**Kick-off: motorised XY positioning stage for an overlay metrology tool**

Our customer builds wafer overlay tools for chip plants. Each tool needs a small motorised XY stage that centres a fibre-lit aperture on the optical axis and changes between two apertures, 1 and 2.5 mm across. We expect 120 a year, including exchange units. A field technician must be able to swap one in 20 minutes with hand tools.

**Performance**
- Travel 4 mm on each axis, end to end within 2 s.
- 10 N of push in both directions, with a 0.1 kg payload from the light guide.
- Steps of 0.5 µm or finer; return to a position within 5 µm.
- Aperture change within 1 s.
- Position held when the interlock cuts motor power.
- 200,000 strokes per axis.

**Space and surroundings**
- Behind the host's vertical panel: 145 mm wide, 130 high, 130 deep, strokes included, leads and light guide excluded.
- Mass up to 1.2 kg without leads.
- Clean room, 20 to 24 °C; no stray reflections near the beam.
- A fitter's 50 N push down on the rear parts leaves no permanent set. A 10 N tug on a harness must not reach a circuit board.

**Interfaces, all fixed**
- Panel: four 4.5 mm holes, 100 mm apart across and 48 mm up, for M4 screws from the host's side. Seen from there, the beam is 49 mm right of and 35 mm above the lower left hole.
- Beam port 16 mm, sunk 40 mm across and 1 mm deep on our side; we may reach 15 mm into it. An 11 mm locating bore lies 27.5 mm left of the beam.
- Relay lens: stock 12 mm, f 30. Light guide: 10 mm ferrule.
- One 15-way D-sub plug per axis, with 12 V and 5 V. Servo amplifiers and air valve are in the host. Air: 5 bar, 4 mm tube.
- One 6 mm host lead runs beside the light guide and must be carried with it.

**Cost**
Works cost up to €2,600, with any tooling spread over the first year's units. Processes and suppliers are open.

The designer's answer:

## What the numbers ask for

The stage moves little, but finely. Four loads size it:

- 10 N at either slide, in both directions.
- The weight of the vertical slide: about 0.25 kg estimated, plus 0.1 kg payload, or 3.4 N.
- 50 N down on the rear parts.
- 10 N on a harness.

The lens stays fixed in the port and the aperture moves behind it with the fibre end, so the light stays centred on the hole.

## Turning a motor into 4 mm

| Option | At the brief's limits | Verdict |
|---|---|---|
| Lead screw in line with X | Gearmotor 61 + its shaft 14.2 + two guide blocks 59.4 + stroke 4.3 = 139 mm of 145. That leaves 6 mm for bearing and nut. | Too tight in line; beside the guide it fits, but still needs a nut, thrust bearing and coupling |
| Two ready-made motorised stages | Little design work | I expect them to take most of €2,600 |
| Eccentric cam, roller and spring | The drive stands across the travel and takes 25 mm of width, with the cam's swing | Chosen |

The cam is a round disc, 21 mm across and 2.2 mm off centre. A swing of 75° each way gives 4.25 mm of travel: 2.04 mm away from the cam and 2.21 mm toward it.

The motor has 256 counts a turn and a 246:1 gearhead. The largest step is 2π × 2.2 / (256 × 246) = 0.22 µm, at mid stroke.

An extension spring holds each roller on its cam and keeps the gear play on one side. At 0.9 N/mm, stretched 16.4 to 20.6 mm, it pulls 14.8 to 18.6 N.

## Where the second motor goes

With both motors on the base, the X carriage would be lighter. But the Y roller would then slide 4 mm along its cam at every X move, which means friction, wear and cross-talk. So the Y drive rides on the X carriage. The same drive module is built twice, turned by 90°, which saves parts and jigs.

The Y cam pushes down and the Y spring lifts. If someone leans on the slide, the roller leaves the cam and the slide drops on to a 5 mm pin. The gearhead sees none of that push.

## Torque at each cam

| | X | Y |
|---|---|---|
| Needed at most, before friction: (18.6 + 10) N × 2.2 mm | 0.063 N m | 0.063 N m (weight helps) |
| Gearmotor, rated / peak | 0.1 / 0.3 N m | 0.1 / 0.3 N m |
| Return push, from the spring alone | 14.8 N | 14.8 − 3.4 = 11.4 N |

Guide friction still comes off the return figures.

At 120°/s the full swing takes 150 / 120 = 1.25 s, with the motor at 20 × 246 = 4,920 rpm.

The cam shaft runs in the gearhead at one end and in a 5 × 9 mm ball bearing at the other, so the cam's side load is not left hanging on the gearhead. A pin in the cam meets the ends of a groove in the bracket at 80° each way, with 0.3 N m / 6.6 mm = 45 N at peak torque.

## Changing the aperture

The X axis could make the change if it had 9 mm of travel and the fibre lit both holes. The throw would grow to 4.7 mm and the torque to (23 + 10) N × 4.7 mm = 0.16 N m, above the rated 0.1. The step would reach 0.47 µm, close to the limit.

Instead, a small shuttle on a 5 mm rail moves 5 mm between two flat stops. The host has air, so a 4 mm bore pen cylinder does it more cheaply than a third servo. Air selects the 2.5 mm hole and the cylinder's spring selects the 1 mm hole. A 0.1 mm orifice in the air line slows both strokes.

Both holes are in one 0.2 mm foil, 1.2 mm ahead of the fibre.

## Guides and the fitter's hand

Each axis has a 9 mm rail with two blocks 30.5 mm apart. A push of 50 N at the tip of the rear tab, some 84 mm behind the Y guide, makes 4.2 N m, or 138 N a block over that spacing. On the X guide it is a roll of 50 N × 104 mm = 5.2 N m, shared by two blocks.

The sheet bracket for the host's lead is the most stressed rear part. At its screw holes, 50 N × 39 mm / (20.2 × 2² / 6 mm³) = 145 MPa, against a yield of at least 160 MPa. That is averaged over the width; the edges of the holes see more, and the small margin does not cover it. The sheet should grow to 2.5 mm, which gives 93 MPa. The tab sees about 30 MPa where it leaves the housing.

## What 120 a year allows

| Pieces | Material | Process | What it asks of the shape |
|---|---|---|---|
| Base plate, carriage, Y slide, brackets, motor and end plates, housing, shuttle, small blocks | 6061-T6, mostly anodised | Milled | Inside corners with cutter radii, most work from two sides |
| Lens tube, lens ring | 6061-T6, black | Turned | Seat, thread and bore about one axis |
| Cam | 420 stainless | Milled, hardened, ground | Grinding stock on rim and bore |
| Cam shafts, nuts, studs, posts, boss | 303 stainless | Turned | Shoulders and reliefs; the cam's seat is ground |
| Foil, foil clamp, home flags | 304 strip | Laser-cut | Flat; the foil's pin holes are reamed |
| Lead bracket | 5052-H32 | Laser-cut, bent | One thickness, one radius |
| Return springs | 301 spring wire | Coiled | Full loops at the ends |
| Sensor boards | FR4 | Etched, soldered | Sockets at the two ends |

No casting or moulding tool would pay back over 120 units. Aluminium keeps the mass down: the base plate alone would add nearly 0.3 kg in steel and use up the margin to 1.2 kg.

Bought parts include the gearmotors, guides, bearings, cylinder, lens, light guide, photo-interrupters, plugs and fasteners.

## Leads that must not steer the stage

Each axis has a small board with its home sensor and two plug-in sockets. The X harness is clipped to the base. The Y harness is tied to a post on the carriage, and the light guide and air tube leave in free loops. The 6 mm host lead lies in the trough of the rear bracket and moves with the fibre.

## Building and swapping it

1. Press pins and bearings on the bench, away from the gearheads.
2. Fit tube, lens, rail and stops to the base.
3. Add the carriage, X drive and X spring, then the boards and the Y guide.
4. Fit the Y slide with its selector, its shoulders pushed against the guide blocks. The roller arm and Y drive follow, then the Y spring.
5. Set the housing on two pins, then fit the light guide and leads.

In each drive the hub screw is tightened last, through a hole in the bracket, so no end load stays in the gearhead.

In the field, four M4 screws, two plugs, the air coupling and the light guide's lamp end free the module, once the host lead is lifted out of its trough. The boss locates it. The screw holes leave a small turn about the boss, and the stage trims out the shift that this gives the aperture.

## Verdict against the brief

| Target | Result |
|---|---|
| Travel 4 mm | Met: 4.25 mm on both axes |
| End to end in 2 s | Met: 1.25 s at rated speed, before ramps |
| 10 N both ways | Met when the cam pushes; on the spring's return, X has 14.8 N and Y 11.4 N, less friction and the pull of the leads: to be tested. Y has only 1.4 N to spare for these and for spring tolerance; if they take more, it needs a stronger spring |
| Step 0.5 µm | One count is 0.22 µm at most; real steps at the slide to be tested |
| Return within 5 µm | To be tested, at both 20 and 24 °C |
| Aperture change in 1 s | To be tested; estimate 0.25 s of motion for the slower way. The time to fill or bleed the tube through the orifice comes on top and is still to be worked out |
| Hold without power | To be tested; gear friction must hold up to 18.6 N × 2.2 mm = 0.041 N m |
| 200,000 strokes | To be tested; hence the hardened cam and ball-bearing roller |
| 145 × 130 × 130 mm | Met: 129 × 116 × 115 mm with strokes |
| 1.2 kg | Estimate 1.0 kg; to be weighed |
| Clean room, reflections | Foil, shuttle, slide and lens tube are black, but the selector's steel guide, 5 mm above the beam axis, and the housing round the fibre are bright and must be blackened or screened; particles and reflections to be tested |
| 50 N push | To be tested: the tab stays below yield, the bracket needs thicker sheet, guides and screw joints are unproven |
| 10 N tug | To be tested |
| Swap in 20 minutes | To be tested |
| €2,600 | Not costed; served by the repeated drive module, stock guides, the air selector and the absence of casting and moulding tools |

These weak spots stay open:

- There is no cover over the guides. One must be added if the particle test fails.
- No sensor confirms which aperture is in. We must ask the customer whether the tool needs one.
- There is no brake. If gear friction does not hold the cams, each drive needs one.
- The interlock also vents the air, so the shuttle then goes back to the 1 mm hole. If the customer wants the aperture held too, the air must stay on.
- The host must limit each motor to 0.15 A to protect its gearhead; the customer has yet to confirm this.
- Off the panel the module tips backward and must be held by its plate; the swap instructions must say so.

design.py (build123d, millimetres) builds the pieces and their assembly, and ends with product, the parts list, where each made piece names the folder of its shop programs. Its other words: bodies: what moves as one, the first standing still; joins: how the copies of a body hold; joints: a tree, each at 0 in the pose drawn; stops: copies that meet at the end of a range; couples: gears, screws, belts and cables; followers: pushed along until they touch; springs: their two ends; cables: drawn only; order: each copy with the way it comes from, and how far; show: about six seconds of the product at work; stands: false if it is held, hung or bolted down; mounted: what a wall, door or bench holds; part_of: the larger machine; in_place: wound, tied or threaded where it sits; yearly: how many are made in a year; spec: the ratings, loads, sizes and flows of such a product; drives: what moves each axis; tools: tool points with their payload; unit: two parts of one bought reducer or screw. Part 1 of 3:

FILE: design.py
"""Dual-aperture XY module: two cam-driven slides centre a fibre-fed aperture on the beam of an overlay metrology tool."""

import math
from collections import namedtuple

from build123d import *


UP, DOWN, REAR, FRONT, RIGHT, LEFT = (0, 0, 1), (0, 0, -1), (0, 1, 0), (0, -1, 0), (1, 0, 0), (-1, 0, 0)
PITCH = {1.6: 0.35, 2: 0.4, 2.5: 0.45, 3: 0.5, 4: 0.7}  # ISO metric coarse
FINE_PITCH = 0.5
CLEAR = {1.6: 1.8, 2: 2.4, 2.5: 2.9, 3: 3.4, 4: 4.5}  # ISO 273 medium
LEAD_IN = 0.3
CORNER_R = 3.5  # milled inside corners
SMALL_R = 2.2
SLIP = 0.04  # taken off a spigot that slips into its seat
DOWEL_D, DOWEL_L = 2.5, 8  # ISO 2338
PIN_L, PIN_OUT = 6, 2.3  # the short dowels that locate small pieces, and how far they stand out
PIN_ROOM = PIN_OUT + 0.3
PIN_GRIP = 0.02  # holes of pressed pins are reamed so much under size

# A row of like holes: tapped, drilled or reamed; seat is a counterbore (d, depth) or a countersink (d, None).
Holes = namedtuple("Holes", "kind d depth along spots through seat", defaults=(True, None))

# Beam and strokes
BEAM_X, BEAM_Z = -1, 45
STOP_TRAVEL = 2.5  # each way to the service stops, which keep the blocks on their rails while a drive is off
CAM_SWING = 75  # each way, for 4.2 of stroke
CAM_STOP = 80  # each way to the overrun stop
APERTURE_PITCH = 5

# 9 mm miniature ball guides, MGN9C pattern: M3 x 3 on 15 x 10
RAIL_W, RAIL_H, RAIL_L = 9, 6.5, 70
RAIL_HOLES = (-30, -10, 10, 30)
RAIL_SEAT = 3
GUIDE_H = 10
BLOCK_L, BLOCK_STEEL, BLOCK_W, BLOCK_GAP = 28.9, 18.9, 20, 2
BLOCK_ALONG, BLOCK_ACROSS, BLOCK_PITCH = 10, 15, 30.5
BLOCK_THREAD = 3
X_RAIL_X, X_RAIL_Z = 17, 77.5
X_BLOCKS = (0.5, 0.5 + BLOCK_PITCH)
Y_RAIL_X, Y_RAIL_Z = 30, 45
Y_BLOCKS = (28.5, 28.5 + BLOCK_PITCH)

# 5 mm miniature ball guide of the aperture selector
MINI_W, MINI_H, MINI_L, MINI_SEAT = 5, 3.6, 25, 2.8
MINI_HOLES = (-7.5, 7.5)
MINI_GUIDE_H, MINI_BLOCK_L, MINI_BLOCK_W, MINI_ACROSS = 6, 16, 12, 8
MINI_THREAD = 1.5  # all that the hardened block offers; its screws stop 0.25 short
MINI_X, MINI_Z = -2, 56
MINI_LEDGE = (-12, 6)  # x0, x1 of the shoulder that aligns the rail

# Gearmotor, 16 mm class; z = 0 is its mounting face, as for the motor plate, bracket and cam shaft of a drive
GEAR_D, GEAR_L, FLANGE_L, MOTOR_L, ENCODER_L = 17, 22, 11, 20.5, 7.5
GEAR_RATIO = 246
PILOT_D, PILOT_L = 7, 1.5
OUTPUT_D, OUTPUT_L, OUTPUT_FLAT = 3, 14.2, 2.8
GEAR_SCREWS = [(0, s * 10.92 / 2) for s in (-1, 1)]
MOTOR_TOP = -GEAR_L - FLANGE_L
MOTOR_END = MOTOR_TOP - MOTOR_L

# Drive module: x toward the roller, y away from its foot, z along the shaft
DRIVE_W, AXIS_H = 20, 17
DRIVE_FRONT, NOSE_BACK, NOSE_BEVEL, EAR_BACK, EAR_BEVEL = -10, 9, 3, 16.5, 5
MOTOR_PLATE_T, MOTOR_WEB = 4.5, 2.5
SPIGOT_D, SPIGOT_L, RECESS_D = 17, 1.5, 15
EAR_TOP, FOOT_START, NOSE_TOP, FOOT_TOP, FOOT_BACK = 11, 13, 22.5, 28.5, -9.5
CAM_ROOM_D, CAM_ROOM_Y = 21.6, 0.4  # 0.3 clear of the rim at the overrun stops
HUB_ROOM_D, SHAFT_ROOM_D = 13, 8.5
END_PLATE_T = 5.5
PLATE_SCREWS = [(s * 4.5, 11.5) for s in (-1, 1)]
END_SCREWS = [(s * 5.5, -13) for s in (-1, 1)]
END_SCREW_SINK = 3.4
END_PIN = (0, -13.5)  # with the fence along the foot's edge it sets the end plate's bearing on the shaft line
FENCE_L, FENCE_W, FENCE_H, FENCE_PLAY = 13, 0.9, 0.8, 0.01
REBATE = (FENCE_L / 2 + 2, FENCE_W + FENCE_PLAY - AXIS_H, FENCE_H + 0.1, 1.8)  # half length, y, depth, radius; takes the fence
FOOT_SCREWS = [(s * 5.2, 16) for s in (-1, 1)]  # x, z
FOOT_DOWELS = (15.3, 21.7)  # z
ACCESS_D, ACCESS_Y, ACCESS_Z = 6.8, -5, 9.3
BEARING_BORE, BEARING_D, BEARING_W, BEARING_LIP = 5, 9, 2.5, 1  # MR95
BEARING_SEAT_D = BEARING_D - 0.01  # N7
JOURNAL_D = BEARING_BORE - 0.014  # f6: the inner ring slips on by hand
NUT_D, NUT_T, NUT_ROOM_D, NUT_ROOM_DEEP, NUT_HOLE_R = 12.2, 2, 13, 2.2, 4.6
HUB_D, HUB_START, HUB_END, NECK_D, CAM_BORE = 10, 5, 12, 7.5, 6
HUB_SCREW_Z, HUB_SCREW_ANGLE = 8, 210  # at mid stroke the screw faces the access hole
CAM_SEAT_D = CAM_BORE - 0.005  # ground, h6 in H7; the cam's jaw bends at its thin neck under the notch, and grips with 1.4 N m at 0.025 of play
SHAFT_END = FOOT_TOP + END_PLATE_T
BEARING_Z = FOOT_TOP + BEARING_LIP

# Eccentric cam; its clamp screw lies along its own y
CAM_D, CAM_T, CAM_THROW, CAM_Z = 21, 5, 2.2, 23
CAM_TURN = 40
CAM_CENTRE = (CAM_THROW * math.sin(math.radians(CAM_TURN)), CAM_THROW * math.cos(math.radians(CAM_TURN)))
CAM_SCREW_X, CAM_SEAT_Y, CAM_NOTCH_X, CAM_NOTCH_ANGLE, SLIT = -5.3, 4, -2.3, 36, 0.8
# A spring pin in the cam's high side runs in a groove of the bracket and meets its ends squarely, with 45 N at peak torque
CAM_PIN_D, CAM_PIN_L, CAM_PIN_R, GROOVE_W, GROOVE_DEEP = 2.5, 8, 6.6, 3, 3
CAM_PIN = tuple(c * CAM_PIN_R / CAM_THROW for c in CAM_CENTRE)
GROOVE_HALF = CAM_STOP - math.degrees((GROOVE_W - CAM_PIN_D) / 2 / CAM_PIN_R)
ROLLER_BORE, ROLLER_D, ROLLER_W, SHIM_T = 4, 12, 4, 0.5  # 604ZZ
ROLLER_OFFSET = (CAM_D + ROLLER_D) / 2
STUD_HEAD_D, STUD_HEAD_T, STUD_STEP, STUD_SHOULDER, STUD_L, STUD_KEY = 8.6, 1.1, 0.2, 4.2, 9.5, 2

# Base plate; y = 0 is its rear face
PLATE_L, PLATE_T = 112, 6.5
PLATE_H = 90
X_DRIVE = (-PLATE_L / 2 + DRIVE_W / 2, AXIS_H, 66)
HOST_HOLES = [(x, z) for x in (-50, 50) for z in (10, 58)]
BASE_POCKET = (22, 45, 5, 66, 4)  # x0, x1, z0, z1, depth
FOOT_SCREW_GRIP = 3.2

# Optical tube and locating boss
TUBE_D, TUBE_OUT, TUBE_BORE = 15.5, 9.5, 10
TUBE_FLANGE_D, TUBE_FLANGE_T, TUBE_SINK = 39, 2.5, 1.7
TUBE_SPIGOT_D, TUBE_SPIGOT_L = 14, 12
TUBE_L = TUBE_OUT + TUBE_SINK
TUBE_SCREWS = [(14.5 * math.cos(math.radians(a)), 14.5 * math.sin(math.radians(a))) for a in (30, 150, 270)]
LENS_D, LENS_T = 12, 3.5
LENS_CELL_D = LENS_D + 0.06  # for a stock lens of 12 +0/-0.025
RING_D, RING_L, RING_PROUD, RING_NOSE = 13, 6, 1.7, 1.5
RING_SLOT_W, RING_SLOT_DEEP = 1.5, 0.8  # for a lens spanner
LENS_SEAT = TUBE_L + RING_PROUD - RING_L - LENS_T
BOSS_X, BOSS_D, BOSS_H, BOSS_TIP_D, BOSS_TIP_H, BOSS_THREAD, BOSS_KEY = -28.5, 11, 3, 9, 2.5, 6, 3

# X carriage; y = 0 is its face on the guide blocks
CARRIAGE_T, PAD_T, WING_RELIEF = 9, 12, 5.5
CARRIAGE_LEFT, CARRIAGE_RIGHT, CARRIAGE_TOP = -13, 51.5, X_DRIVE[2] + NOSE_TOP
CARRIAGE_BOTTOM, LEG_BOTTOM, LEG_HALF = 20, 9, 8
ARM_LEFT, ARM_RIGHT, ARM_BOTTOM = -33, -8, 81
WING_LEFT, WING_BOTTOM = -27, 33.5
RISER_LEFT, RISER_RIGHT, RISER_PAD, RISER_TOP = 34, 47, 93, 112.2
WINDOW = (-9, 8, 29, 57)  # x0, x1, z0, z1
CARRIAGE_REAR = GUIDE_H + CARRIAGE_T
Y_DRIVE = (22, GUIDE_H + PAD_T + AXIS_H, 103)
X_ROLLER = (X_DRIVE[0] + ROLLER_OFFSET, X_DRIVE[1] + CAM_THROW, CARRIAGE_TOP)
Y_ROLLER = (Y_DRIVE[0] + NOSE_TOP, Y_DRIVE[1] + CAM_THROW, Y_DRIVE[2] - ROLLER_OFFSET)
X_SCREW_XS = [x + s * BLOCK_ALONG / 2 for x in X_BLOCKS for s in (-1, 1)]
UPPER_ROW, LOWER_ROW = X_RAIL_Z + BLOCK_ACROSS / 2, X_RAIL_Z - BLOCK_ACROSS / 2
BLOCK_SCREW_GRIP = 5

# Y slide; y = 0 is its face on the guide blocks
SLIDE_Y = CARRIAGE_REAR + GUIDE_H
SLIDE_T, BOSS_TOP, BAND_T = 5, 16.5, 7
SLIDE_LEFT, SLIDE_RIGHT, SLIDE_TOP, SLIDE_EAR, SLIDE_BOTTOM, SLIDE_STEP = -14.5, 49, 62.5, 67, 19.5, 32
SLIDE_SPLIT = Y_RAIL_X - BLOCK_W / 2
BAND = (7, 17.5, 53)  # x0, x1, z0
SLIDE_REAR = SLIDE_Y + SLIDE_T
LEDGE_W, LEDGE_H = 2, 1  # shoulders for selector rail, guide blocks and roller arm; the last two set the roller on its cam
Y_SCREWS = [(Y_RAIL_X + a * BLOCK_ACROSS / 2, z + s * BLOCK_ALONG / 2) for z in Y_BLOCKS for s in (-1, 1) for a in (-1, 1)]
HOUSING_SCREWS = [(-8.5, 36), (13, 36), (16, 54.5)]
HOUSING_PINS = [(-4.5, 36), (16, 58.5)]  # in the bosses of the first and the last screw
HOUSING_BOSS_D = 7
BEAM_HOLE_D = 9
Y_STOP, Y_STOP_D = (13, 45), 5

# Return springs and their posts: 14.7 to 18.6 N, which lifts the Y slide and its payload with 10 N to spare
SPRING_D, SPRING_WIRE, SPRING_COILS, SPRING_SPAN = 7, 0.9, 28, 52.7
POST_D, POST_H, POST_GROOVE, POST_THREAD, POST_KEY = 4, 8.5, 5, 4.5, 1.5
POST_NECK_D, POST_NECK_W = 2.4, 1.6  # groove for the spring's hook
SPRING_HOOK = SPRING_D - 1.5 * SPRING_WIRE  # a full loop; the lengths run to the middle of the hooks' wire
SPRING_FREE = (SPRING_COILS + 1) * SPRING_WIRE + 2 * SPRING_HOOK
SPRING_L = SPRING_SPAN + POST_NECK_D + SPRING_WIRE
X_SPRING = (-27.5, 16.5)  # in the open, below the carriage's lower edge
Y_SPRING = (45, 27)

# End stops of the X slide
STOP_FOOT_T = 3.5
LEFT_STOP = (-35, 0, 67)
LEFT_STOP_L, LEFT_STOP_W, LEFT_STOP_H, LEFT_STOP_T, LEFT_STOP_SLIT = 13.5, 20, 10, 4.6, 1.2
LEFT_STOP_SCREWS = [(4.5, 4), (4.5, 16)]
STOP_SCREW = (5.6, 3.5)  # y, z; its key passes under the X drive
RIGHT_STOP_L, RIGHT_STOP_W, RIGHT_STOP_H, RIGHT_STOP_T = 8, 6, 12, 2.5
RIGHT_STOP = (CARRIAGE_RIGHT + STOP_TRAVEL + RIGHT_STOP_T - RIGHT_STOP_L, 0, X_RAIL_Z + RAIL_W / 2)
RIGHT_STOP_SCREW = (2.9, 3)

# Aperture selector
SHUTTLE = (-5, SLIDE_REAR + MINI_GUIDE_H, MINI_Z)
SHUTTLE_W, SHUTTLE_T, SHUTTLE_TOP, SHUTTLE_ARM_T, SHUTTLE_ARM_L = 10, 2.75, 12, 4.5, 14
FOIL_X, FOIL_Z = BEAM_X - APERTURE_PITCH / 2 - SHUTTLE[0], BEAM_Z - SHUTTLE[2]
FOIL_L, FOIL_W, FOIL_T, FOIL_CLAMP_T, FOIL_WINDOW = 21, 10, 0.2, 0.5, 4.5
FOIL_SCREWS = (-8, 8)
FOIL_PINS, FOIL_PIN_OUT = [(s * 6, 2.5) for s in (-1, 1)], 1
SHUTTLE_LEDGE = 1.5  # lies against the block's reference side
APERTURES = [(APERTURE_PITCH / 2, 2.5), (-APERTURE_PITCH / 2, 1)]  # x, d
ANGLE = (SHUTTLE[0] + SHUTTLE_W / 2, 24, SHUTTLE[2] + SHUTTLE_TOP)
ANGLE_L, ANGLE_W, ANGLE_H, ANGLE_T, ANGLE_FOOT_T = 8, 14.5, 8, 2.8, 2
ANGLE_SCREW_YS = (28.8, 35.9)
# Floating joint: a low-head screw passes loosely through the angle and locks against the rod's tip inside the sleeve nut
ROD_NUT_L, ROD_SCREW_L, ROD_WASHER_T, ROD_END_PLAY, ROD_FLOAT, ROD_SEAT = 6, 5, 0.3, 0.1, 0.35, 1
LOW_HEAD_D = 3
CYLINDER = (12, 33.6, 72)
CYLINDER_D, CYLINDER_BORE, CYLINDER_L, BARB_L = 6, 4, 32, 6
CLAMP = (ANGLE[0] + APERTURE_PITCH, SLIDE_Y - BAND_T, SLIDE_TOP)
CLAMP_L, CLAMP_W, CLAMP_H, CLAMP_FOOT_T, CLAMP_STEP_H, CLAMP_LEDGE = 12.5, 16, 14.5, 2.5, 5, 4.5
CLAMP_TOWER, CLAMP_BORE_Y, CLAMP_BORE_Z = (a - b for a, b in zip(CYLINDER, CLAMP))
CLAMP_SCREW, CLAMP_FOOT_SCREW = (9.7, 6.8), (5.3, 2.4)
CLAMP_PINS = [(x, BAND_T + SLIDE_T / 2) for x in (2.5, 7.3)]
SHUTTLE_STOP, STOP_RELIEF = SHUTTLE[0] - SHUTTLE_W / 2, 1.5  # the flat face of a lug on the Y slide

# Roller arm of the Y slide
ROLLER_ARM_W, ROLLER_ARM_T, ROLLER_ARM_FOOT, ROLLER_ARM_RELIEF, ROLLER_ARM_SINK = 8, 11, 14, 3.5, 3.4
ROLLER_ARM = (Y_ROLLER[0] - ROLLER_ARM_W / 2, SLIDE_REAR, 37)
ROLLER_ARM_L = Y_ROLLER[2] + 3.5 - ROLLER_ARM[2]
ROLLER_ARM_SCREWS = (3.5, 10.5)

# Optical housing; its origin is on the beam, in its front face
HOUSING = (BEAM_X, SLIDE_Y + BOSS_TOP, BEAM_Z)
HOUSING_LEFT, HOUSING_RIGHT, HOUSING_L, HOUSING_TOP, HOUSING_EDGE = -20, 29, 40, 23, 1
HOUSING_BOTTOM, SIDE_WALL, FRONT_WALL, REAR_WALL, ROOF, HOLLOW_R = -13, 3.5, 3, 9, 2, 6.2
NOTCH = (1.2, 13, 7.5, 5)  # x0, x1, z0, depth
FERRULE_D, FERRULE_GAP = 10, 1.4
TAB_X, TAB_W, TAB_L, TAB_HOLE = 6.7, 6.5, 28, 2.2
TAB_Z, TAB_T = NOTCH[2], 6  # it lies on the notch's floor

# Rear bracket, a trough for the host's leads
TROUGH = (BEAM_X + HOUSING_RIGHT, 46, 47)
TROUGH_W, TROUGH_T, TROUGH_R = 26, 2, 2
TROUGH_LEGS = [(18, 90), (17, 0), (12, -45), (9.5, 0), (9.5, 70)]  # length and heading along the middle of the sheet
TROUGH_SCREWS = [(10, 4), (22, 4)]  # y, z

# Home sensor boards and flags
BOARD_W, BOARD_L, BOARD_T = 18, 32, 1.6
BOARD_HOLES = [(6, s * 12.5) for s in (-1, 1)]
BOARD_HOLE_D = 2.2
SENSOR_X = -4.75
MOTOR_SOCKET, HARNESS_SOCKET = (-3, -11.5), (-3, 11.5)  # side entry, their mouths at the board's two ends
MOTOR_WAYS, HARNESS_WAYS = 7, 8
SOCKET_PITCH, SOCKET_H, SOCKET_BACK, SOCKET_MOUTH, SOCKET_END, TAIL_HOLE_D, TAIL_L = 1.25, 3.5, -1, 4.5, 5.7, 0.5, 2.6
X_SPACER, Y_SPACER = 25, 12
FLAG_T, FLAG_BASE_W, VANE_W, VANE_L = 0.5, 6, 6, 7
FLAG_BASE, FLAG_SCREWS = (-12, 2), (-8.5, -1.5)
X_BOARD = (-10, X_SPACER, CARRIAGE_BOTTOM - FLAG_T / 2 + SENSOR_X)
Y_BOARD = (-24.5, CARRIAGE_REAR + Y_SPACER + BOARD_T, 64)
X_SPACERS = [(X_BOARD[0] - y, X_BOARD[2] - x) for x, y in BOARD_HOLES]
Y_SPACERS = [(Y_BOARD[0] + x, Y_BOARD[2] + y) for x, y in BOARD_HOLES]
SIDE_BLOCK_T, SIDE_BLOCK_L, SIDE_BLOCK_H, SIDE_BLOCK_SINK = 8, 27.5, 14, 3
SIDE_BLOCK = (BEAM_X + HOUSING_LEFT - SIDE_BLOCK_T, Y_BOARD[1] + 2 + VANE_L, Y_BOARD[2] + FLAG_BASE[0])
SIDE_EAR = (11, 19, 21)  # y0, y1, top
SIDE_SCREWS = [(13, 5), (23, 5)]  # y, z
BOND_SCREW = (3.2, 17.8)  # x, z
LUG_T, TOOTHED_T = 0.8, 0.4

# Leads
HARNESS_D, CORES_D, LEAD_D, GUIDE_D, AIR_D = 6, 1.6, 2.8, 8, 4
CABLE_POST = (16.5, CARRIAGE_REAR, 82)
CABLE_POST_W, CABLE_POST_L, FINGER_L, FINGER_H = 5.5, 9, 4, 9.5
LIP_L, LIP_T = 1.2, 1.5  # keeps the tie on the finger
HARNESS_AT = (CABLE_POST[0] + CABLE_POST_W + HARNESS_D / 2, CABLE_POST[1] + CABLE_POST_L - FINGER_L / 2)
CLIP, CLIP_REACH, CLIP_W, CLIP_T = (-34, 22), 8, 6, 2
LEAD_CLIP, LEAD_CLIP_REACH = (-23.5, 37), 5.5
CORES_ANGLE, CORES_R = 200, (GEAR_D + CORES_D) / 2  # where a motor's cores pass under its tie
FOLD_D = 3.6
MOTOR_TIE_Z, MOTOR_TIE_TURN = MOTOR_END + 1.6, 15
RESTRICTOR_D, RESTRICTOR_L, RESTRICTOR_GRIP, ORIFICE_D = 9, 26, 11, 0.1

# DA-15 plug
DSUB_W, DSUB_H, DSUB_SCREWS = 39.1, 12.5, 33.3
HOOD_W, HOOD_T, HOOD_L, HOOD_FRONT, HOOD_NECK = 42, 17.5, 50, 15, 7

X_DATUM_PINS = [(X_RAIL_X + s * 20, X_RAIL_Z - RAIL_W / 2 - DOWEL_D / 2) for s in (-1, 1)]
Y_DATUM_PINS = [(Y_RAIL_X + RAIL_W / 2 + DOWEL_D / 2, Y_RAIL_Z + s * 19) for s in (-1, 1)]
X_FOOT_SCREWS = [(X_DRIVE[0] + x, X_DRIVE[2] + z) for x, z in FOOT_SCREWS]
Y_FOOT_SCREWS = [(Y_DRIVE[0] + z, Y_DRIVE[2] - x) for x, z in FOOT_SCREWS]
POST_SCREW = (CABLE_POST[0] + CABLE_POST_W / 2, CABLE_POST[2] + CABLE_POST_W / 2)


def on_x(x, spots):
    return [(x, y, z) for y, z in spots]


def on_y(y, spots):
    return [(x, y, z) for x, z in spots]


def on_z(z, spots):
    return [(x, y, z) for x, y in spots]


BASE_HOLES = [
    Holes("tap", 4, PLATE_T, FRONT, on_y(0, [*HOST_HOLES, (BOSS_X, BEAM_Z)])),
    Holes("tap", 3, PLATE_T, FRONT, on_y(0, [*((X_RAIL_X + s, X_RAIL_Z) for s in RAIL_HOLES), X_SPRING, CLIP])),
    Holes("tap", 2.5, PLATE_T, FRONT, [(RIGHT_STOP[0] + RIGHT_STOP_SCREW[0], 0, RIGHT_STOP[2] + RIGHT_STOP_SCREW[1])]),
    Holes("tap", 2, PLATE_T, FRONT, on_y(0, [*X_SPACERS, *((LEFT_STOP[0] + x, LEFT_STOP[2] + z) for x, z in LEFT_STOP_SCREWS)])),
    Holes("tap", 2, PLATE_T - TUBE_SINK, FRONT, [(BEAM_X + x, 0, BEAM_Z + z) for x, z in TUBE_SCREWS]),
    Holes("ream", DOWEL_D - PIN_GRIP, PLATE_T, FRONT, on_y(0, [*X_DATUM_PINS, *((X_DRIVE[0], X_DRIVE[2] + z) for z in FOOT_DOWELS)])),
    Holes("ream", TUBE_SPIGOT_D, PLATE_T - TUBE_SINK, REAR, [(BEAM_X, TUBE_SINK - PLATE_T, BEAM_Z)]),
    Holes("drill", CLEAR[3], PLATE_T, REAR, on_y(-PLATE_T, X_FOOT_SCREWS), seat=(6, PLATE_T - FOOT_SCREW_GRIP)),
]
CARRIAGE_HOLES = [
    Holes("tap", 3, CARRIAGE_T, FRONT, on_y(CARRIAGE_T, [*((Y_RAIL_X, Y_RAIL_Z + s) for s in RAIL_HOLES), (Y_SPRING[0], Y_SPRING[1] + SPRING_SPAN), (X_SPRING[0] + SPRING_SPAN, X_SPRING[1])])),
    Holes("tap", 2, CARRIAGE_T - WING_RELIEF, FRONT, on_y(CARRIAGE_T, [*Y_SPACERS, LEAD_CLIP])),
    Holes("ream", DOWEL_D - PIN_GRIP, CARRIAGE_T, FRONT, on_y(CARRIAGE_T, Y_DATUM_PINS)),
    Holes("ream", DOWEL_D - PIN_GRIP, PAD_T, FRONT, [(Y_DRIVE[0] + z, PAD_T, Y_DRIVE[2]) for z in FOOT_DOWELS]),
    Holes("ream", Y_STOP_D - PIN_GRIP, CARRIAGE_T, FRONT, on_y(CARRIAGE_T, [Y_STOP])),
    Holes("drill", CLEAR[3], CARRIAGE_T, FRONT, [(x, CARRIAGE_T, UPPER_ROW) for x in X_SCREW_XS]),
    Holes("drill", CLEAR[3], CARRIAGE_T, FRONT, [(x, CARRIAGE_T, LOWER_ROW) for x in X_SCREW_XS], seat=(5.5, CARRIAGE_T - BLOCK_SCREW_GRIP)),
    Holes("drill", CLEAR[2], CARRIAGE_T, REAR, on_y(0, [POST_SCREW]), seat=(4.3, CARRIAGE_T - BLOCK_SCREW_GRIP)),
    Holes("drill", CLEAR[3], PAD_T, REAR, on_y(0, Y_FOOT_SCREWS), seat=(6, PAD_T - FOOT_SCREW_GRIP - 4)),
    Holes("tap", 3, CARRIAGE_TOP - ARM_BOTTOM, DOWN, [(X_ROLLER[0], X_ROLLER[1] - GUIDE_H, CARRIAGE_TOP)]),
    Holes("tap", 2, 5.2, UP, [(X_BOARD[0] - s, FLAG_BASE_W / 2, CARRIAGE_BOTTOM) for s in FLAG_SCREWS], False),
]
SLIDE_HOLES = [
    Holes("drill", CLEAR[3], SLIDE_T, FRONT, on_y(SLIDE_T, Y_SCREWS)),
    Holes("drill", BEAM_HOLE_D, SLIDE_T, FRONT, [(BEAM_X, SLIDE_T, BEAM_Z)]),
    Holes("tap", 2, SLIDE_T, FRONT, [(MINI_X + s, SLIDE_T, MINI_Z) for s in MINI_HOLES]),
    Holes("tap", 2.5, 6, FRONT, on_y(BOSS_TOP, HOUSING_SCREWS), False),
    Holes("tap", 2.5, SLIDE_T, FRONT, [(ROLLER_ARM[0], SLIDE_T, ROLLER_ARM[2] + z) for z in ROLLER_ARM_SCREWS]),
    Holes("tap", 3, SLIDE_T, FRONT, on_y(SLIDE_T, [Y_SPRING])),
    Holes("tap", 2, 6.3, DOWN, [(CLAMP[0] + x, y - BAND_T, SLIDE_TOP) for x, y in (CLAMP_SCREW, CLAMP_FOOT_SCREW)], False),
    Holes("ream", DOWEL_D - PIN_GRIP, PIN_L - PIN_OUT, FRONT, on_y(BOSS_TOP, HOUSING_PINS), False),
    Holes("ream", DOWEL_D - PIN_GRIP, PIN_L - PIN_OUT, DOWN, [(CLAMP[0] + x, y - BAND_T, SLIDE_TOP) for x, y in CLAMP_PINS], False),
]
BRACKET_HOLES = [
    Holes("tap", 3, EAR_TOP - MOTOR_PLATE_T, UP, on_z(MOTOR_PLATE_T, PLATE_SCREWS)),
    Holes("drill", SHAFT_ROOM_D, NOSE_TOP - FOOT_START, UP, [(0, 0, FOOT_START)]),
    Holes("tap", 4, 7.1, DOWN, on_z(FOOT_TOP, END_SCREWS), False),
    Holes("tap", 3, 5.8, REAR, on_y(-AXIS_H, FOOT_SCREWS), False),
    Holes("ream", DOWEL_D, 3.5, REAR, [(0, -AXIS_H, z) for z in FOOT_DOWELS], False),
    Holes("ream", DOWEL_D - PIN_GRIP, PIN_L - PIN_OUT, DOWN, [(*END_PIN, FOOT_TOP)], False),
]
MOTOR_PLATE_HOLES = [
    Holes("ream", PILOT_D, MOTOR_WEB, DOWN, [(0, 0, MOTOR_WEB)]),
    Holes("drill", 2.2, MOTOR_WEB, DOWN, on_z(MOTOR_WEB, GEAR_SCREWS)),
    Holes("drill", CLEAR[3], MOTOR_PLATE_T, DOWN, on_z(MOTOR_PLATE_T, PLATE_SCREWS)),
]
END_PLATE_HOLES = [
    Holes("drill", 7.8, BEARING_LIP, DOWN, [(0, 0, BEARING_LIP)]),
    Holes("drill", 4.2, END_PLATE_T, DOWN, on_z(END_PLATE_T, END_SCREWS), seat=(7.2, END_SCREW_SINK)),
    Holes("ream", DOWEL_D, PIN_ROOM, UP, [(*END_PIN, 0)], False),
]
CAM_HOLES = [
    Holes("drill", 2.7, CAM_SEAT_Y, FRONT, [(CAM_SCREW_X, CAM_SEAT_Y, CAM_T / 2)]),
    Holes("tap", 2.5, 7.5, FRONT, [(CAM_SCREW_X, 0, CAM_T / 2)]),
    Holes("drill", CAM_PIN_D, CAM_T, UP, [(*CAM_PIN, 0)], seat=(CAM_PIN_D + 2 * LEAD_IN, None)),
]
SHAFT_HOLES = [Holes("tap", 3, HUB_D / 2, LEFT, [(HUB_D / 2, 0, HUB_SCREW_Z)])]
NUT_HOLES = [Holes("drill", 1.6, NUT_T, DOWN, [(NUT_HOLE_R * math.cos(math.radians(a)), NUT_HOLE_R * math.sin(math.radians(a)), NUT_T) for a in (0, 120, 240)])]
TUBE_HOLES = [Holes("drill", CLEAR[2], TUBE_FLANGE_T, DOWN, on_z(TUBE_FLANGE_T, TUBE_SCREWS), seat=(4.5, None))]
LEFT_STOP_HOLES = [
    Holes("drill", CLEAR[2], STOP_FOOT_T, FRONT, on_y(STOP_FOOT_T, LEFT_STOP_SCREWS), seat=(4.5, None)),
    Holes("tap", 3, LEFT_STOP_T, LEFT, on_x(LEFT_STOP_L, [STOP_SCREW])),
]
RIGHT_STOP_HOLES = [Holes("drill", CLEAR[2.5], STOP_FOOT_T, FRONT, on_y(STOP_FOOT_T, [RIGHT_STOP_SCREW]))]
SHUTTLE_HOLES = [
    Holes("drill", CLEAR[2], SHUTTLE_T, FRONT, [(0, SHUTTLE_T, s * MINI_ACROSS / 2) for s in (-1, 1)]),
    Holes("tap", 1.6, SHUTTLE_T, FRONT, [(FOIL_X + s, SHUTTLE_T, FOIL_Z) for s in FOIL_SCREWS]),
    Holes("ream", DOWEL_D - PIN_GRIP, SHUTTLE_T, FRONT, [(FOIL_X + x, SHUTTLE_T, FOIL_Z - y) for x, y in FOIL_PINS]),
    Holes("tap", 2, SHUTTLE_ARM_T, DOWN, [(0, y - SHUTTLE[1], SHUTTLE_TOP) for y in ANGLE_SCREW_YS]),
]
ANGLE_HOLES = [
    Holes("drill", CLEAR[2], ANGLE_FOOT_T, DOWN, [(-SHUTTLE_W / 2, y - ANGLE[1], ANGLE_FOOT_T) for y in ANGLE_SCREW_YS]),
    Holes("drill", 2 + 2 * ROD_FLOAT, ANGLE_T, RIGHT, [(-ANGLE_T, CYLINDER[1] - ANGLE[1], CYLINDER[2] - ANGLE[2])], seat=(LOW_HEAD_D + 2 * ROD_FLOAT, ROD_SEAT)),
]
CLAMP_HOLES = [
    Holes("drill", CLEAR[2], CLAMP_H, DOWN, on_z(CLAMP_H, [CLAMP_SCREW])),
    Holes("drill", CLEAR[2], CLAMP_FOOT_T, DOWN, on_z(CLAMP_FOOT_T, [CLAMP_FOOT_SCREW])),
    Holes("ream", CYLINDER_D, CLAMP_L, LEFT, [(CLAMP_L, CLAMP_BORE_Y, CLAMP_BORE_Z)]),
    Holes("ream", DOWEL_D, PIN_ROOM, UP, on_z(0, CLAMP_PINS), False),
]
ROLLER_ARM_HOLES = [
    Holes("drill", CLEAR[2.5], ROLLER_ARM_T, FRONT, [(0, ROLLER_ARM_T, z) for z in ROLLER_ARM_SCREWS], seat=(5, ROLLER_ARM_SINK)),
    Holes("tap", 3, ROLLER_ARM_W, LEFT, [tuple(a - b for a, b in zip(Y_ROLLER, ROLLER_ARM))]),
]
HOUSING_SPOTS = [(x - BEAM_X, z - BEAM_Z) for x, z in HOUSING_SCREWS]
HOUSING_HOLES = [
    Holes("ream", FERRULE_D, HOUSING_L, REAR, [(0, 0, 0)]),
    Holes("ream", DOWEL_D, FRONT_WALL, REAR, [(x - BEAM_X, 0, z - BEAM_Z) for x, z in HOUSING_PINS]),
    Holes("drill", 5, REAR_WALL + 0.5, FRONT, on_y(HOUSING_L, HOUSING_SPOTS)),  # for the driver
    Holes("drill", CLEAR[2.5], FRONT_WALL, REAR, on_y(0, HOUSING_SPOTS)),
    Holes("drill", CLEAR[3], REAR_WALL - NOTCH[3], FRONT, [(TAB_X, HOUSING_L - NOTCH[3], TAB_Z + TAB_T / 2)]),
    Holes("drill", 6, FRONT_WALL, REAR, [(TAB_X, 0, TAB_Z + TAB_T / 2)]),  # lets the tab's screw in
    Holes("tap", 3, -HOUSING_BOTTOM - FERRULE_D / 2 + 0.5, UP, [(0, HOUSING_L - REAR_WALL / 2, HOUSING_BOTTOM)]),
    Holes("tap", 2.5, SIDE_WALL, RIGHT, [(HOUSING_LEFT, SIDE_BLOCK[1] + y - HOUSING[1], SIDE_BLOCK[2] + z - BEAM_Z) for y, z in SIDE_SCREWS]),
    Holes("tap", 2.5, SIDE_WALL, LEFT, [(HOUSING_RIGHT, TROUGH[1] + y - HOUSING[1], TROUGH[2] + z - BEAM_Z) for y, z in TROUGH_SCREWS]),
]
SIDE_BLOCK_HOLES = [
    Holes("drill", CLEAR[2.5], SIDE_BLOCK_T, RIGHT, on_x(0, SIDE_SCREWS), seat=(5, SIDE_BLOCK_SINK)),
    Holes("tap", 2, SIDE_BLOCK_T, RIGHT, [(0, FLAG_BASE_W / 2, s - FLAG_BASE[0]) for s in FLAG_SCREWS]),
    Holes("tap", 2.5, SIDE_EAR[1] - SIDE_EAR[0], FRONT, on_y(SIDE_EAR[1], [BOND_SCREW])),
]
TAB_HOLES = [Holes("drill", TAB_HOLE, TAB_T, DOWN, [(0, TAB_L - TAB_HOLE, TAB_T)]), Holes("tap", 3, 5.5, REAR, [(0, 0, TAB_T / 2)], False)]
CABLE_POST_HOLES = [Holes("tap", 2, 4, REAR, [(CABLE_POST_W / 2, 0, CABLE_POST_W / 2)], False)]


# Features

def wall(y):
    """The plane parallel to the base plate at y; its sketches are drawn in x and z."""
    return Plane.XZ.offset(-y)


def outline(plane, corners):
    """A closed sketch through corners (x, y) or (x, y, radius)."""
    with BuildSketch(plane, mode=Mode.PRIVATE) as sketch:
        with BuildLine():
            Polyline([c[:2] for c in corners], close=True)
        make_face()
        for corner in corners:
            if len(corner) > 2:
                fillet(sketch.vertices().sort_by_distance((*corner[:2], 0))[0], corner[2])
    return sketch.sketch


def frame(x0, x1, y0, y1, radius):
    return [(x0, y0, radius), (x1, y0, radius), (x1, y1, radius), (x0, y1, radius)]


def block(x0, x1, y0, y1, z0, z1, mode=Mode.ADD):
    with Locations((x0, y0, z0)):
        Box(x1 - x0, y1 - y0, z1 - z0, align=Align.MIN, mode=mode)


def barrel(d, length, at=(0, 0, 0), along=UP, mode=Mode.ADD):
    with Locations(Plane(at, z_dir=along)):
        Cylinder(d / 2, length, align=(Align.CENTER, Align.CENTER, Align.MIN), mode=mode)


def countersink(d, small, at, along):
    with Locations(Plane(at, z_dir=along)):
        Cone(d / 2, small / 2, (d - small) / 2, align=(Align.CENTER, Align.CENTER, Align.MIN), mode=Mode.SUBTRACT)


def turned(profile, mode=Mode.ADD):
    """Revolves a profile of (diameter, z) about z."""
    revolve(outline(Plane.XZ, [(d / 2, *rest) for d, *rest in profile]), Axis.Z, mode=mode)


def hex_socket(flats, top, depth):
    with BuildSketch(Plane.XY.offset(top), mode=Mode.PRIVATE) as key:
        RegularPolygon(flats / 2, 6, major_radius=False)
    extrude(key.sketch, -depth, mode=Mode.SUBTRACT)


def drill(rows):
    for row in rows:
        for at in row.spots:
            barrel(row.d, row.depth, at, row.along, Mode.SUBTRACT)
            if row.kind == "tap" and not row.through:
                barrel(row.d - PITCH[row.d], row.depth + 2 * PITCH[row.d], at, row.along, Mode.SUBTRACT)
            if row.kind == "ream":
                countersink(row.d + 2 * LEAD_IN, row.d, at, row.along)
                if not row.through:
                    barrel(round(row.d - 0.2, 1), row.depth + 0.6, at, row.along, Mode.SUBTRACT)
            if row.seat and row.seat[1]:
                barrel(*row.seat, at, row.along, Mode.SUBTRACT)
            elif row.seat:
                countersink(row.seat[0], row.d, at, row.along)


def drive_section(front, back, bevel):
    half = DRIVE_W / 2
    return [(-half, front), (half, front), (half, back - bevel, 2), (half - bevel, back, 2), (bevel - half, back, 2), (-half, back - bevel, 2)]


def bent_section(start, legs, thickness, radius):
    """The edge of a strip whose middle runs along legs (length, heading), with that inside radius at each bend."""
    at, left, right = Vector(*start), [], []
    headings = [legs[0][1], *(heading for _, heading in legs), legs[-1][1]]
    for k, (before, after) in enumerate(zip(headings, headings[1:])):
        side = Vector(0, thickness / 2 / math.cos(math.radians(after - before) / 2)).rotate(Axis.Z, (before + after) / 2)
        radii = [(), ()] if after == before else [(radius,), (radius + thickness,)][:: 1 if after > before else -1]
        left.append(((at + side).X, (at + side).Y, *radii[0]))
        right.append(((at - side).X, (at - side).Y, *radii[1]))
        if k < len(legs):
            at += Vector(legs[k][0], 0).rotate(Axis.Z, after)
    return right + left[::-1]


# Base

def make_base_plate():
    with BuildPart() as part:
        block(-PLATE_L / 2, PLATE_L / 2, -PLATE_T, 0, 0, PLATE_H)
        barrel(TUBE_FLANGE_D + 0.4, TUBE_SINK, (BEAM_X, -PLATE_T, BEAM_Z), REAR, Mode.SUBTRACT)
        extrude(outline(wall(0), frame(*BASE_POCKET[:4], HOLLOW_R)), BASE_POCKET[4], FRONT, mode=Mode.SUBTRACT)
        drill(BASE_HOLES)
    return part.part


TUBE_FRONT = [(TUBE_D - 2 * LEAD_IN, TUBE_L), (TUBE_D, TUBE_L - LEAD_IN), (TUBE_D, TUBE_FLANGE_T), (TUBE_FLANGE_D, TUBE_FLANGE_T)]
TUBE_REAR = [(TUBE_SPIGOT_D - 1, -TUBE_SPIGOT_L), (TUBE_SPIGOT_D - SLIP, 0.5 - TUBE_SPIGOT_L), (TUBE_SPIGOT_D - SLIP, 0), (TUBE_FLANGE_D, 0)]
TUBE_THREAD, TUBE_CORE = 3.5, 4.5
TUBE_INSIDE = [(RING_D, TUBE_L), (RING_D, TUBE_L - TUBE_THREAD), (RING_D - FINE_PITCH, TUBE_L - TUBE_THREAD), (RING_D - FINE_PITCH, TUBE_L - TUBE_CORE),
               (LENS_CELL_D, TUBE_L - TUBE_CORE - 2 * LEAD_IN), (LENS_CELL_D, LENS_SEAT), (TUBE_BORE, LENS_SEAT), (TUBE_BORE, -TUBE_SPIGOT_L)]


def make_optical_tube():
    with BuildPart() as part:
        turned(TUBE_FRONT + TUBE_REAR[::-1] + TUBE_INSIDE[::-1])
        drill(TUBE_HOLES)
    return part.part


RING_PROFILE = [(LENS_D - 0.2, 0), (LENS_D - 0.2, RING_NOSE - 0.6), (RING_D, RING_NOSE), (RING_D, RING_L)]


def make_lens_ring():
    with BuildPart() as part:
        turned([(TUBE_BORE, 0), *RING_PROFILE, (TUBE_BORE, RING_L)])  # M13 x 0.5
        block(-RING_D, RING_D, -RING_SLOT_W / 2, RING_SLOT_W / 2, RING_L - RING_SLOT_DEEP, RING_L, Mode.SUBTRACT)
    return part.part


def threaded_end(d, tip, shoulder):
    """A stud from its chamfered tip to the relief under its shoulder."""
    root, relief = round(d - 1.4 * PITCH[d], 1), 1.5 if d > 3 else 1.2
    return [(root, tip), (d, tip + (d - root) / 2), (d, shoulder - relief), (root, shoulder - relief), (root, shoulder)]


BOSS_TOP_Z = BOSS_H + BOSS_TIP_H
BOSS_HEAD = [(BOSS_D, BOSS_H), (BOSS_TIP_D, BOSS_H), (BOSS_TIP_D, BOSS_TOP_Z - 0.5), (BOSS_TIP_D - 1, BOSS_TOP_Z)]


def make_locating_boss():
    with BuildPart() as part:
        turned([(0, -BOSS_THREAD), *threaded_end(4, -BOSS_THREAD, 0), (BOSS_D, 0), *BOSS_HEAD, (0, BOSS_TOP_Z)])
        hex_socket(BOSS_KEY, BOSS_TOP_Z, BOSS_KEY)
        barrel(BOSS_KEY, BOSS_KEY + 0.5, (0, 0, BOSS_TOP_Z), DOWN, Mode.SUBTRACT)
    return part.part


def make_spring_post():
    low, high = POST_GROOVE - POST_NECK_W / 2, POST_GROOVE + POST_NECK_W / 2
    with BuildPart() as part:
        turned([(0, -POST_THREAD), *threaded_end(3, -POST_THREAD, 0), (POST_D, 0), (POST_D, low), (POST_NECK_D, low), (POST_NECK_D, high), (POST_D, high),
                (POST_D, POST_H - LEAD_IN), (POST_D - 2 * LEAD_IN, POST_H), (0, POST_H)])
        hex_socket(POST_KEY, POST_H, POST_KEY)
        barrel(POST_KEY, POST_KEY + 0.5, (0, 0, POST_H), DOWN, Mode.SUBTRACT)
    return part.part


def make_return_spring():
    with BuildPart() as part:
        barrel(SPRING_D, SPRING_L)
        barrel(SPRING_D - 2 * SPRING_WIRE, SPRING_L, mode=Mode.SUBTRACT)
    return part.part


def make_left_stop():
    middle = LEFT_STOP_L - LEFT_STOP_T / 2
    with BuildPart() as part:
        block(0, LEFT_STOP_L, 0, STOP_FOOT_T, 0, LEFT_STOP_W)
        block(LEFT_STOP_L - LEFT_STOP_T, LEFT_STOP_L, 0, LEFT_STOP_H, 0, LEFT_STOP_W)
        block(middle - LEFT_STOP_SLIT / 2, middle + LEFT_STOP_SLIT / 2, STOP_FOOT_T, LEFT_STOP_H, 0, LEFT_STOP_W, Mode.SUBTRACT)  # its outer leaf is bent in a little to lock the limit screw
        drill(LEFT_STOP_HOLES)
    return part.part


def make_right_stop():
    with BuildPart() as part:
        block(0, RIGHT_STOP_L, 0, STOP_FOOT_T, 0, RIGHT_STOP_W)
        block(RIGHT_STOP_L - RIGHT_STOP_T, RIGHT_STOP_L, 0, RIGHT_STOP_H, 0, RIGHT_STOP_W)
        drill(RIGHT_STOP_HOLES)
    return part.part


# Drive module

def make_motor_plate():
    top, spigot = MOTOR_PLATE_T + SPIGOT_L, SPIGOT_D - SLIP
    with BuildPart() as part:
        extrude(outline(Plane.XY, drive_section(DRIVE_FRONT, EAR_BACK, EAR_BEVEL)), MOTOR_PLATE_T, UP)
        turned([(0, MOTOR_PLATE_T), (spigot, MOTOR_PLATE_T), (spigot, top - LEAD_IN), (spigot - 2 * LEAD_IN, top), (0, top)])
        barrel(RECESS_D, top, (0, 0, MOTOR_WEB), mode=Mode.SUBTRACT)
        drill(MOTOR_PLATE_HOLES)
        countersink(PILOT_D + 2 * LEAD_IN, PILOT_D, (0, 0, 0), UP)
    return part.part


SPIGOT_ROOM = SPIGOT_L + 0.2


def make_drive_bracket():
    start = Plane.XY.offset(MOTOR_PLATE_T)
    with BuildPart() as part:
        extrude(outline(start, drive_section(DRIVE_FRONT, EAR_BACK, EAR_BEVEL)), EAR_TOP - MOTOR_PLATE_T, UP)
        extrude(outline(start, drive_section(DRIVE_FRONT, NOSE_BACK, NOSE_BEVEL)), NOSE_TOP - MOTOR_PLATE_T, UP)
        block(-DRIVE_W / 2, DRIVE_W / 2, -AXIS_H, 0, FOOT_START, NOSE_TOP)
        block(-DRIVE_W / 2, DRIVE_W / 2, -AXIS_H, FOOT_BACK, NOSE_TOP, FOOT_TOP)
        with BuildSketch(Plane.XY.offset(NOSE_TOP)), Locations((0, CAM_ROOM_Y)):
            SlotCenterToCenter(2 * CAM_THROW, CAM_ROOM_D)
        extrude(amount=FOOT_TOP - NOSE_TOP, mode=Mode.SUBTRACT)
        block(-FENCE_L / 2, FENCE_L / 2, -AXIS_H, FENCE_W - AXIS_H, FOOT_TOP, FOOT_TOP + FENCE_H)
        with BuildSketch(Plane.XY.offset(NOSE_TOP)):
            with BuildLine(mode=Mode.PRIVATE):
                track = CenterArc((0, 0), CAM_PIN_R, 90 - GROOVE_HALF, 2 * GROOVE_HALF)
            SlotArc(track, GROOVE_W)
        extrude(amount=-GROOVE_DEEP, mode=Mode.SUBTRACT)
        barrel(SPIGOT_D, SPIGOT_ROOM, start.origin, mode=Mode.SUBTRACT)
        countersink(SPIGOT_D + 2 * LEAD_IN, SPIGOT_D, start.origin, UP)
        barrel(HUB_ROOM_D, FOOT_START - MOTOR_PLATE_T, start.origin, mode=Mode.SUBTRACT)
        barrel(ACCESS_D, DRIVE_W / 2, (-DRIVE_W / 2, ACCESS_Y, ACCESS_Z), RIGHT, Mode.SUBTRACT)
        drill(BRACKET_HOLES)
    return part.part


def make_end_plate():
    floor = END_PLATE_T - NUT_ROOM_DEEP
    half, back, depth, radius = REBATE
    with BuildPart() as part:
        extrude(outline(Plane.XY, drive_section(-AXIS_H, NOSE_BACK, NOSE_BEVEL)), END_PLATE_T, UP)
        barrel(NUT_ROOM_D, NUT_ROOM_DEEP, (0, 0, floor), mode=Mode.SUBTRACT)
        barrel(BEARING_SEAT_D, END_PLATE_T, (0, 0, BEARING_LIP), mode=Mode.SUBTRACT)
        countersink(BEARING_SEAT_D + 2 * LEAD_IN, BEARING_SEAT_D, (0, 0, floor), DOWN)
        extrude(outline(Plane.XY, frame(-half, half, -AXIS_H - 2 * radius, back, radius)), depth, UP, mode=Mode.SUBTRACT)
        drill(END_PLATE_HOLES)
    return part.part


def make_cam(stock=0.0):
    """stock: what is left on rim and bore for grinding."""
    rise = CAM_D * math.tan(math.radians(CAM_NOTCH_ANGLE))
    notch = [(-CAM_D, CAM_SEAT_Y), (CAM_NOTCH_X, CAM_SEAT_Y, SMALL_R), (CAM_NOTCH_X + CAM_D, CAM_SEAT_Y + rise), (-CAM_D, CAM_SEAT_Y + rise)]
    with BuildPart() as part:
        barrel(CAM_D + 2 * stock, CAM_T, (*CAM_CENTRE, 0))
        extrude(outline(Plane.XY, notch), CAM_T, UP, mode=Mode.SUBTRACT)
        barrel(CAM_BORE - 2 * stock, CAM_T, mode=Mode.SUBTRACT)
        countersink(CAM_BORE + 2 * LEAD_IN, CAM_BORE - 2 * stock, (0, 0, 0), UP)
        if not stock:
            block(-CAM_D, 0, -SLIT / 2, SLIT / 2, 0, CAM_T, Mode.SUBTRACT)
            drill(CAM_HOLES)
    return part.part


SHAFT_PROFILE = [(BEARING_BORE - 0.7, SHAFT_END), (JOURNAL_D, SHAFT_END - 0.35), (JOURNAL_D, BEARING_Z), (CAM_SEAT_D, BEARING_Z), (CAM_SEAT_D, CAM_Z),
                 (NECK_D, CAM_Z), (NECK_D, HUB_END), (HUB_D - 2 * LEAD_IN, HUB_END), (HUB_D, HUB_END - LEAD_IN), (HUB_D, HUB_START)]
SHAFT_BORE = Holes("ream", OUTPUT_D, OUTPUT_L + 0.5 - HUB_START, UP, [(0, 0, HUB_START)], False)


def make_cam_shaft():
    with BuildPart() as part:
        turned([(0, SHAFT_END), *SHAFT_PROFILE, (0, HUB_START)])  # M5 x 0.5 at its end
        drill([SHAFT_BORE, *SHAFT_HOLES])
    return part.part


NUT_PROFILE = [(6.2, 0), (6.2, LEAD_IN), (NUT_D, LEAD_IN), (NUT_D, NUT_T)]


def make_ring_nut():
    with BuildPart() as part:
        turned([(BEARING_BORE, 0), *NUT_PROFILE, (BEARING_BORE, NUT_T)])  # M5 x 0.5
        drill(NUT_HOLES)
    return part.part


STUD_SHANK = [(ROLLER_BORE - 0.5, -STUD_SHOULDER), (ROLLER_BORE, 0.25 - STUD_SHOULDER), (ROLLER_BORE, 0), (6, 0), (6, STUD_STEP), (STUD_HEAD_D, STUD_STEP), (STUD_HEAD_D, STUD_HEAD_T)]


def make_roller_stud():
    with BuildPart() as part:
        turned([(0, -STUD_L), *threaded_end(3, -STUD_L, -STUD_SHOULDER), *STUD_SHANK, (0, STUD_HEAD_T)])
        hex_socket(STUD_KEY, STUD_HEAD_T, STUD_KEY)
        barrel(STUD_KEY, STUD_KEY + 0.5, (0, 0, STUD_HEAD_T), DOWN, Mode.SUBTRACT)
    return part.part

# X carriage

def make_x_carriage():
    leg_left, leg_right = Y_RAIL_X - LEG_HALF, Y_RAIL_X + LEG_HALF
    flare = CARRIAGE_RIGHT - leg_right
    edge = [(CARRIAGE_LEFT, CARRIAGE_BOTTOM), (leg_left, CARRIAGE_BOTTOM, CORNER_R), (leg_left, LEG_BOTTOM, 2), (leg_right, LEG_BOTTOM, 2),
            (leg_right, LOWER_ROW - flare, CORNER_R), (CARRIAGE_RIGHT, LOWER_ROW), (CARRIAGE_RIGHT, CARRIAGE_TOP), (RISER_RIGHT, CARRIAGE_TOP, CORNER_R),
            (RISER_RIGHT, RISER_TOP, 1), (RISER_LEFT, RISER_TOP, 1), (RISER_LEFT, CARRIAGE_TOP, CORNER_R), (ARM_LEFT, CARRIAGE_TOP), (ARM_LEFT, ARM_BOTTOM),
            (WING_LEFT, ARM_BOTTOM, CORNER_R), (WING_LEFT, WING_BOTTOM, 2), (CARRIAGE_LEFT, WING_BOTTOM, CORNER_R)]
    with BuildPart() as part:
        extrude(outline(wall(0), edge), PAD_T, REAR)
        block(ARM_LEFT, CARRIAGE_RIGHT, CARRIAGE_T, PAD_T, 0, ARM_BOTTOM, Mode.SUBTRACT)
        block(ARM_RIGHT, CARRIAGE_RIGHT, CARRIAGE_T, PAD_T, 0, RISER_PAD, Mode.SUBTRACT)
        block(ARM_LEFT, CARRIAGE_LEFT, 0, WING_RELIEF, 0, CARRIAGE_TOP, Mode.SUBTRACT)
        extrude(outline(wall(0), frame(*WINDOW, CORNER_R)), PAD_T, REAR, mode=Mode.SUBTRACT)
        drill(CARRIAGE_HOLES)
    return part.part


def make_cable_post():
    with BuildPart() as part:
        block(0, CABLE_POST_W, 0, CABLE_POST_L, 0, CABLE_POST_W)
        block(0, CABLE_POST_W, CABLE_POST_L - FINGER_L, CABLE_POST_L, 0, FINGER_H)
        block(0, CABLE_POST_W, CABLE_POST_L - FINGER_L - LIP_L, CABLE_POST_L, FINGER_H, FINGER_H + LIP_T)
        drill(CABLE_POST_HOLES)
    return part.part


def make_home_flag():
    start, end = FLAG_BASE
    tip = FLAG_BASE_W + VANE_L
    with BuildPart() as part:
        extrude(outline(Plane.XY, [(start, 0, 1), (end, 0, 1), (end, FLAG_BASE_W, 1), (0, FLAG_BASE_W, 0.5), (0, tip), (-VANE_W, tip), (-VANE_W, FLAG_BASE_W, 0.5), (start, FLAG_BASE_W, 1)]), FLAG_T, UP)
        with BuildSketch():
            with Locations([(s, FLAG_BASE_W / 2) for s in FLAG_SCREWS]):
                SlotOverall(3.2, 2.2)
        extrude(amount=FLAG_T, mode=Mode.SUBTRACT)
    return part.part


def tails(ways):
    return GridLocations(SOCKET_PITCH, 0, ways, 1)


def make_sensor_board():
    with BuildPart() as part:
        with BuildSketch():
            Rectangle(BOARD_W, BOARD_L)
            with Locations(BOARD_HOLES):
                Circle(BOARD_HOLE_D / 2, mode=Mode.SUBTRACT)
            for at, ways in ((MOTOR_SOCKET, MOTOR_WAYS), (HARNESS_SOCKET, HARNESS_WAYS)):
                with Locations(at), tails(ways):
                    Circle(TAIL_HOLE_D / 2, mode=Mode.SUBTRACT)
        extrude(amount=BOARD_T)
    return part.part


# Y slide

def make_y_slide():
    edge = [(SLIDE_LEFT, SLIDE_STEP, 2), (SLIDE_SPLIT - 1, SLIDE_STEP, CORNER_R), (SLIDE_SPLIT - 1, SLIDE_BOTTOM, 2), (SLIDE_RIGHT, SLIDE_BOTTOM, 8), (SLIDE_RIGHT, SLIDE_EAR, 8),
            (SLIDE_SPLIT, SLIDE_EAR, 1), (SLIDE_SPLIT, SLIDE_TOP, SMALL_R), (CLAMP[0], SLIDE_TOP), (CLAMP[0] - STOP_RELIEF, SLIDE_TOP - STOP_RELIEF, SMALL_R),
            (SHUTTLE_STOP, SLIDE_TOP - STOP_RELIEF, SMALL_R), (SHUTTLE_STOP, SLIDE_EAR), (SLIDE_LEFT, SLIDE_EAR, 1)]
    block_side, arm_side = Y_RAIL_X + BLOCK_W / 2, ROLLER_ARM[0] + ROLLER_ARM_W / 2
    with BuildPart() as part:
        extrude(outline(wall(0), edge), SLIDE_T, REAR)
        block(BAND[0], BAND[1], -BAND_T, 0, BAND[2], SLIDE_TOP)
        for at in on_y(0, HOUSING_SCREWS):
            barrel(HOUSING_BOSS_D, BOSS_TOP, at, REAR)
        with BuildSketch(wall(0)):
            for screw, pin in zip(HOUSING_SCREWS[::2], HOUSING_PINS):
                SlotCenterPoint((Vector(screw) + Vector(pin)) / 2, pin, HOUSING_BOSS_D)
        extrude(amount=-BOSS_TOP)
        block(*MINI_LEDGE, 0, SLIDE_T + LEDGE_H, MINI_Z - MINI_W / 2 - LEDGE_W, MINI_Z - MINI_W / 2)
        block(arm_side, arm_side + LEDGE_W, 0, SLIDE_T + LEDGE_H, ROLLER_ARM[2], ROLLER_ARM[2] + ROLLER_ARM_FOOT)
        for z in Y_BLOCKS:
            block(block_side, block_side + LEDGE_W, -LEDGE_H, 0, z - BLOCK_ALONG / 2, z + BLOCK_ALONG / 2)
        with BuildSketch(wall(0)):
            with Locations(Y_STOP):
                SlotOverall(Y_STOP_D + 2 * STOP_TRAVEL, Y_STOP_D + 1, rotation=90)
        extrude(amount=-SLIDE_T, mode=Mode.SUBTRACT)
        drill(SLIDE_HOLES)
    return part.part


def make_roller_arm():
    half = ROLLER_ARM_W / 2
    with BuildPart() as part:
        block(-half, half, 0, ROLLER_ARM_T, 0, ROLLER_ARM_L)
        block(-half, half, 0, ROLLER_ARM_RELIEF, ROLLER_ARM_FOOT, ROLLER_ARM_L, Mode.SUBTRACT)
        drill(ROLLER_ARM_HOLES)
    return part.part


def make_optical_housing():
    section = [(HOUSING_LEFT, HOUSING_BOTTOM), (HOUSING_RIGHT, HOUSING_BOTTOM), (HOUSING_RIGHT, HOUSING_TOP, HOUSING_EDGE), (HOUSING_LEFT, HOUSING_TOP, HOUSING_EDGE)]
    hollow = frame(HOUSING_LEFT + SIDE_WALL, HOUSING_RIGHT - SIDE_WALL, FRONT_WALL, HOUSING_L - REAR_WALL, HOLLOW_R)
    with BuildPart() as part:
        extrude(outline(wall(0), section), HOUSING_L, REAR)
        extrude(outline(Plane.XY.offset(HOUSING_BOTTOM), hollow), HOUSING_TOP - ROOF - HOUSING_BOTTOM, UP, mode=Mode.SUBTRACT)
        extrude(outline(wall(HOUSING_L), frame(*NOTCH[:3], 2 * HOUSING_TOP, SMALL_R)), NOTCH[3], FRONT, mode=Mode.SUBTRACT)
        drill(HOUSING_HOLES)
        countersink(FERRULE_D + 2 * LEAD_IN, FERRULE_D, (0, HOUSING_L, 0), FRONT)
    return part.part


def make_side_block():
    with BuildPart() as part:
        block(0, SIDE_BLOCK_T, 0, SIDE_BLOCK_L, 0, SIDE_BLOCK_H)
        block(0, SIDE_BLOCK_T, SIDE_EAR[0], SIDE_EAR[1], 0, SIDE_EAR[2])
        drill(SIDE_BLOCK_HOLES)
    return part.part


def make_rear_bracket():
    with BuildPart() as part:
        extrude(outline(wall(0), bent_section((TROUGH_T / 2, 0), TROUGH_LEGS, TROUGH_T, TROUGH_R)), TROUGH_W, REAR)
        for at in on_x(0, TROUGH_SCREWS):
            barrel(CLEAR[2.5], TROUGH_T, at, RIGHT, Mode.SUBTRACT)
    return part.part
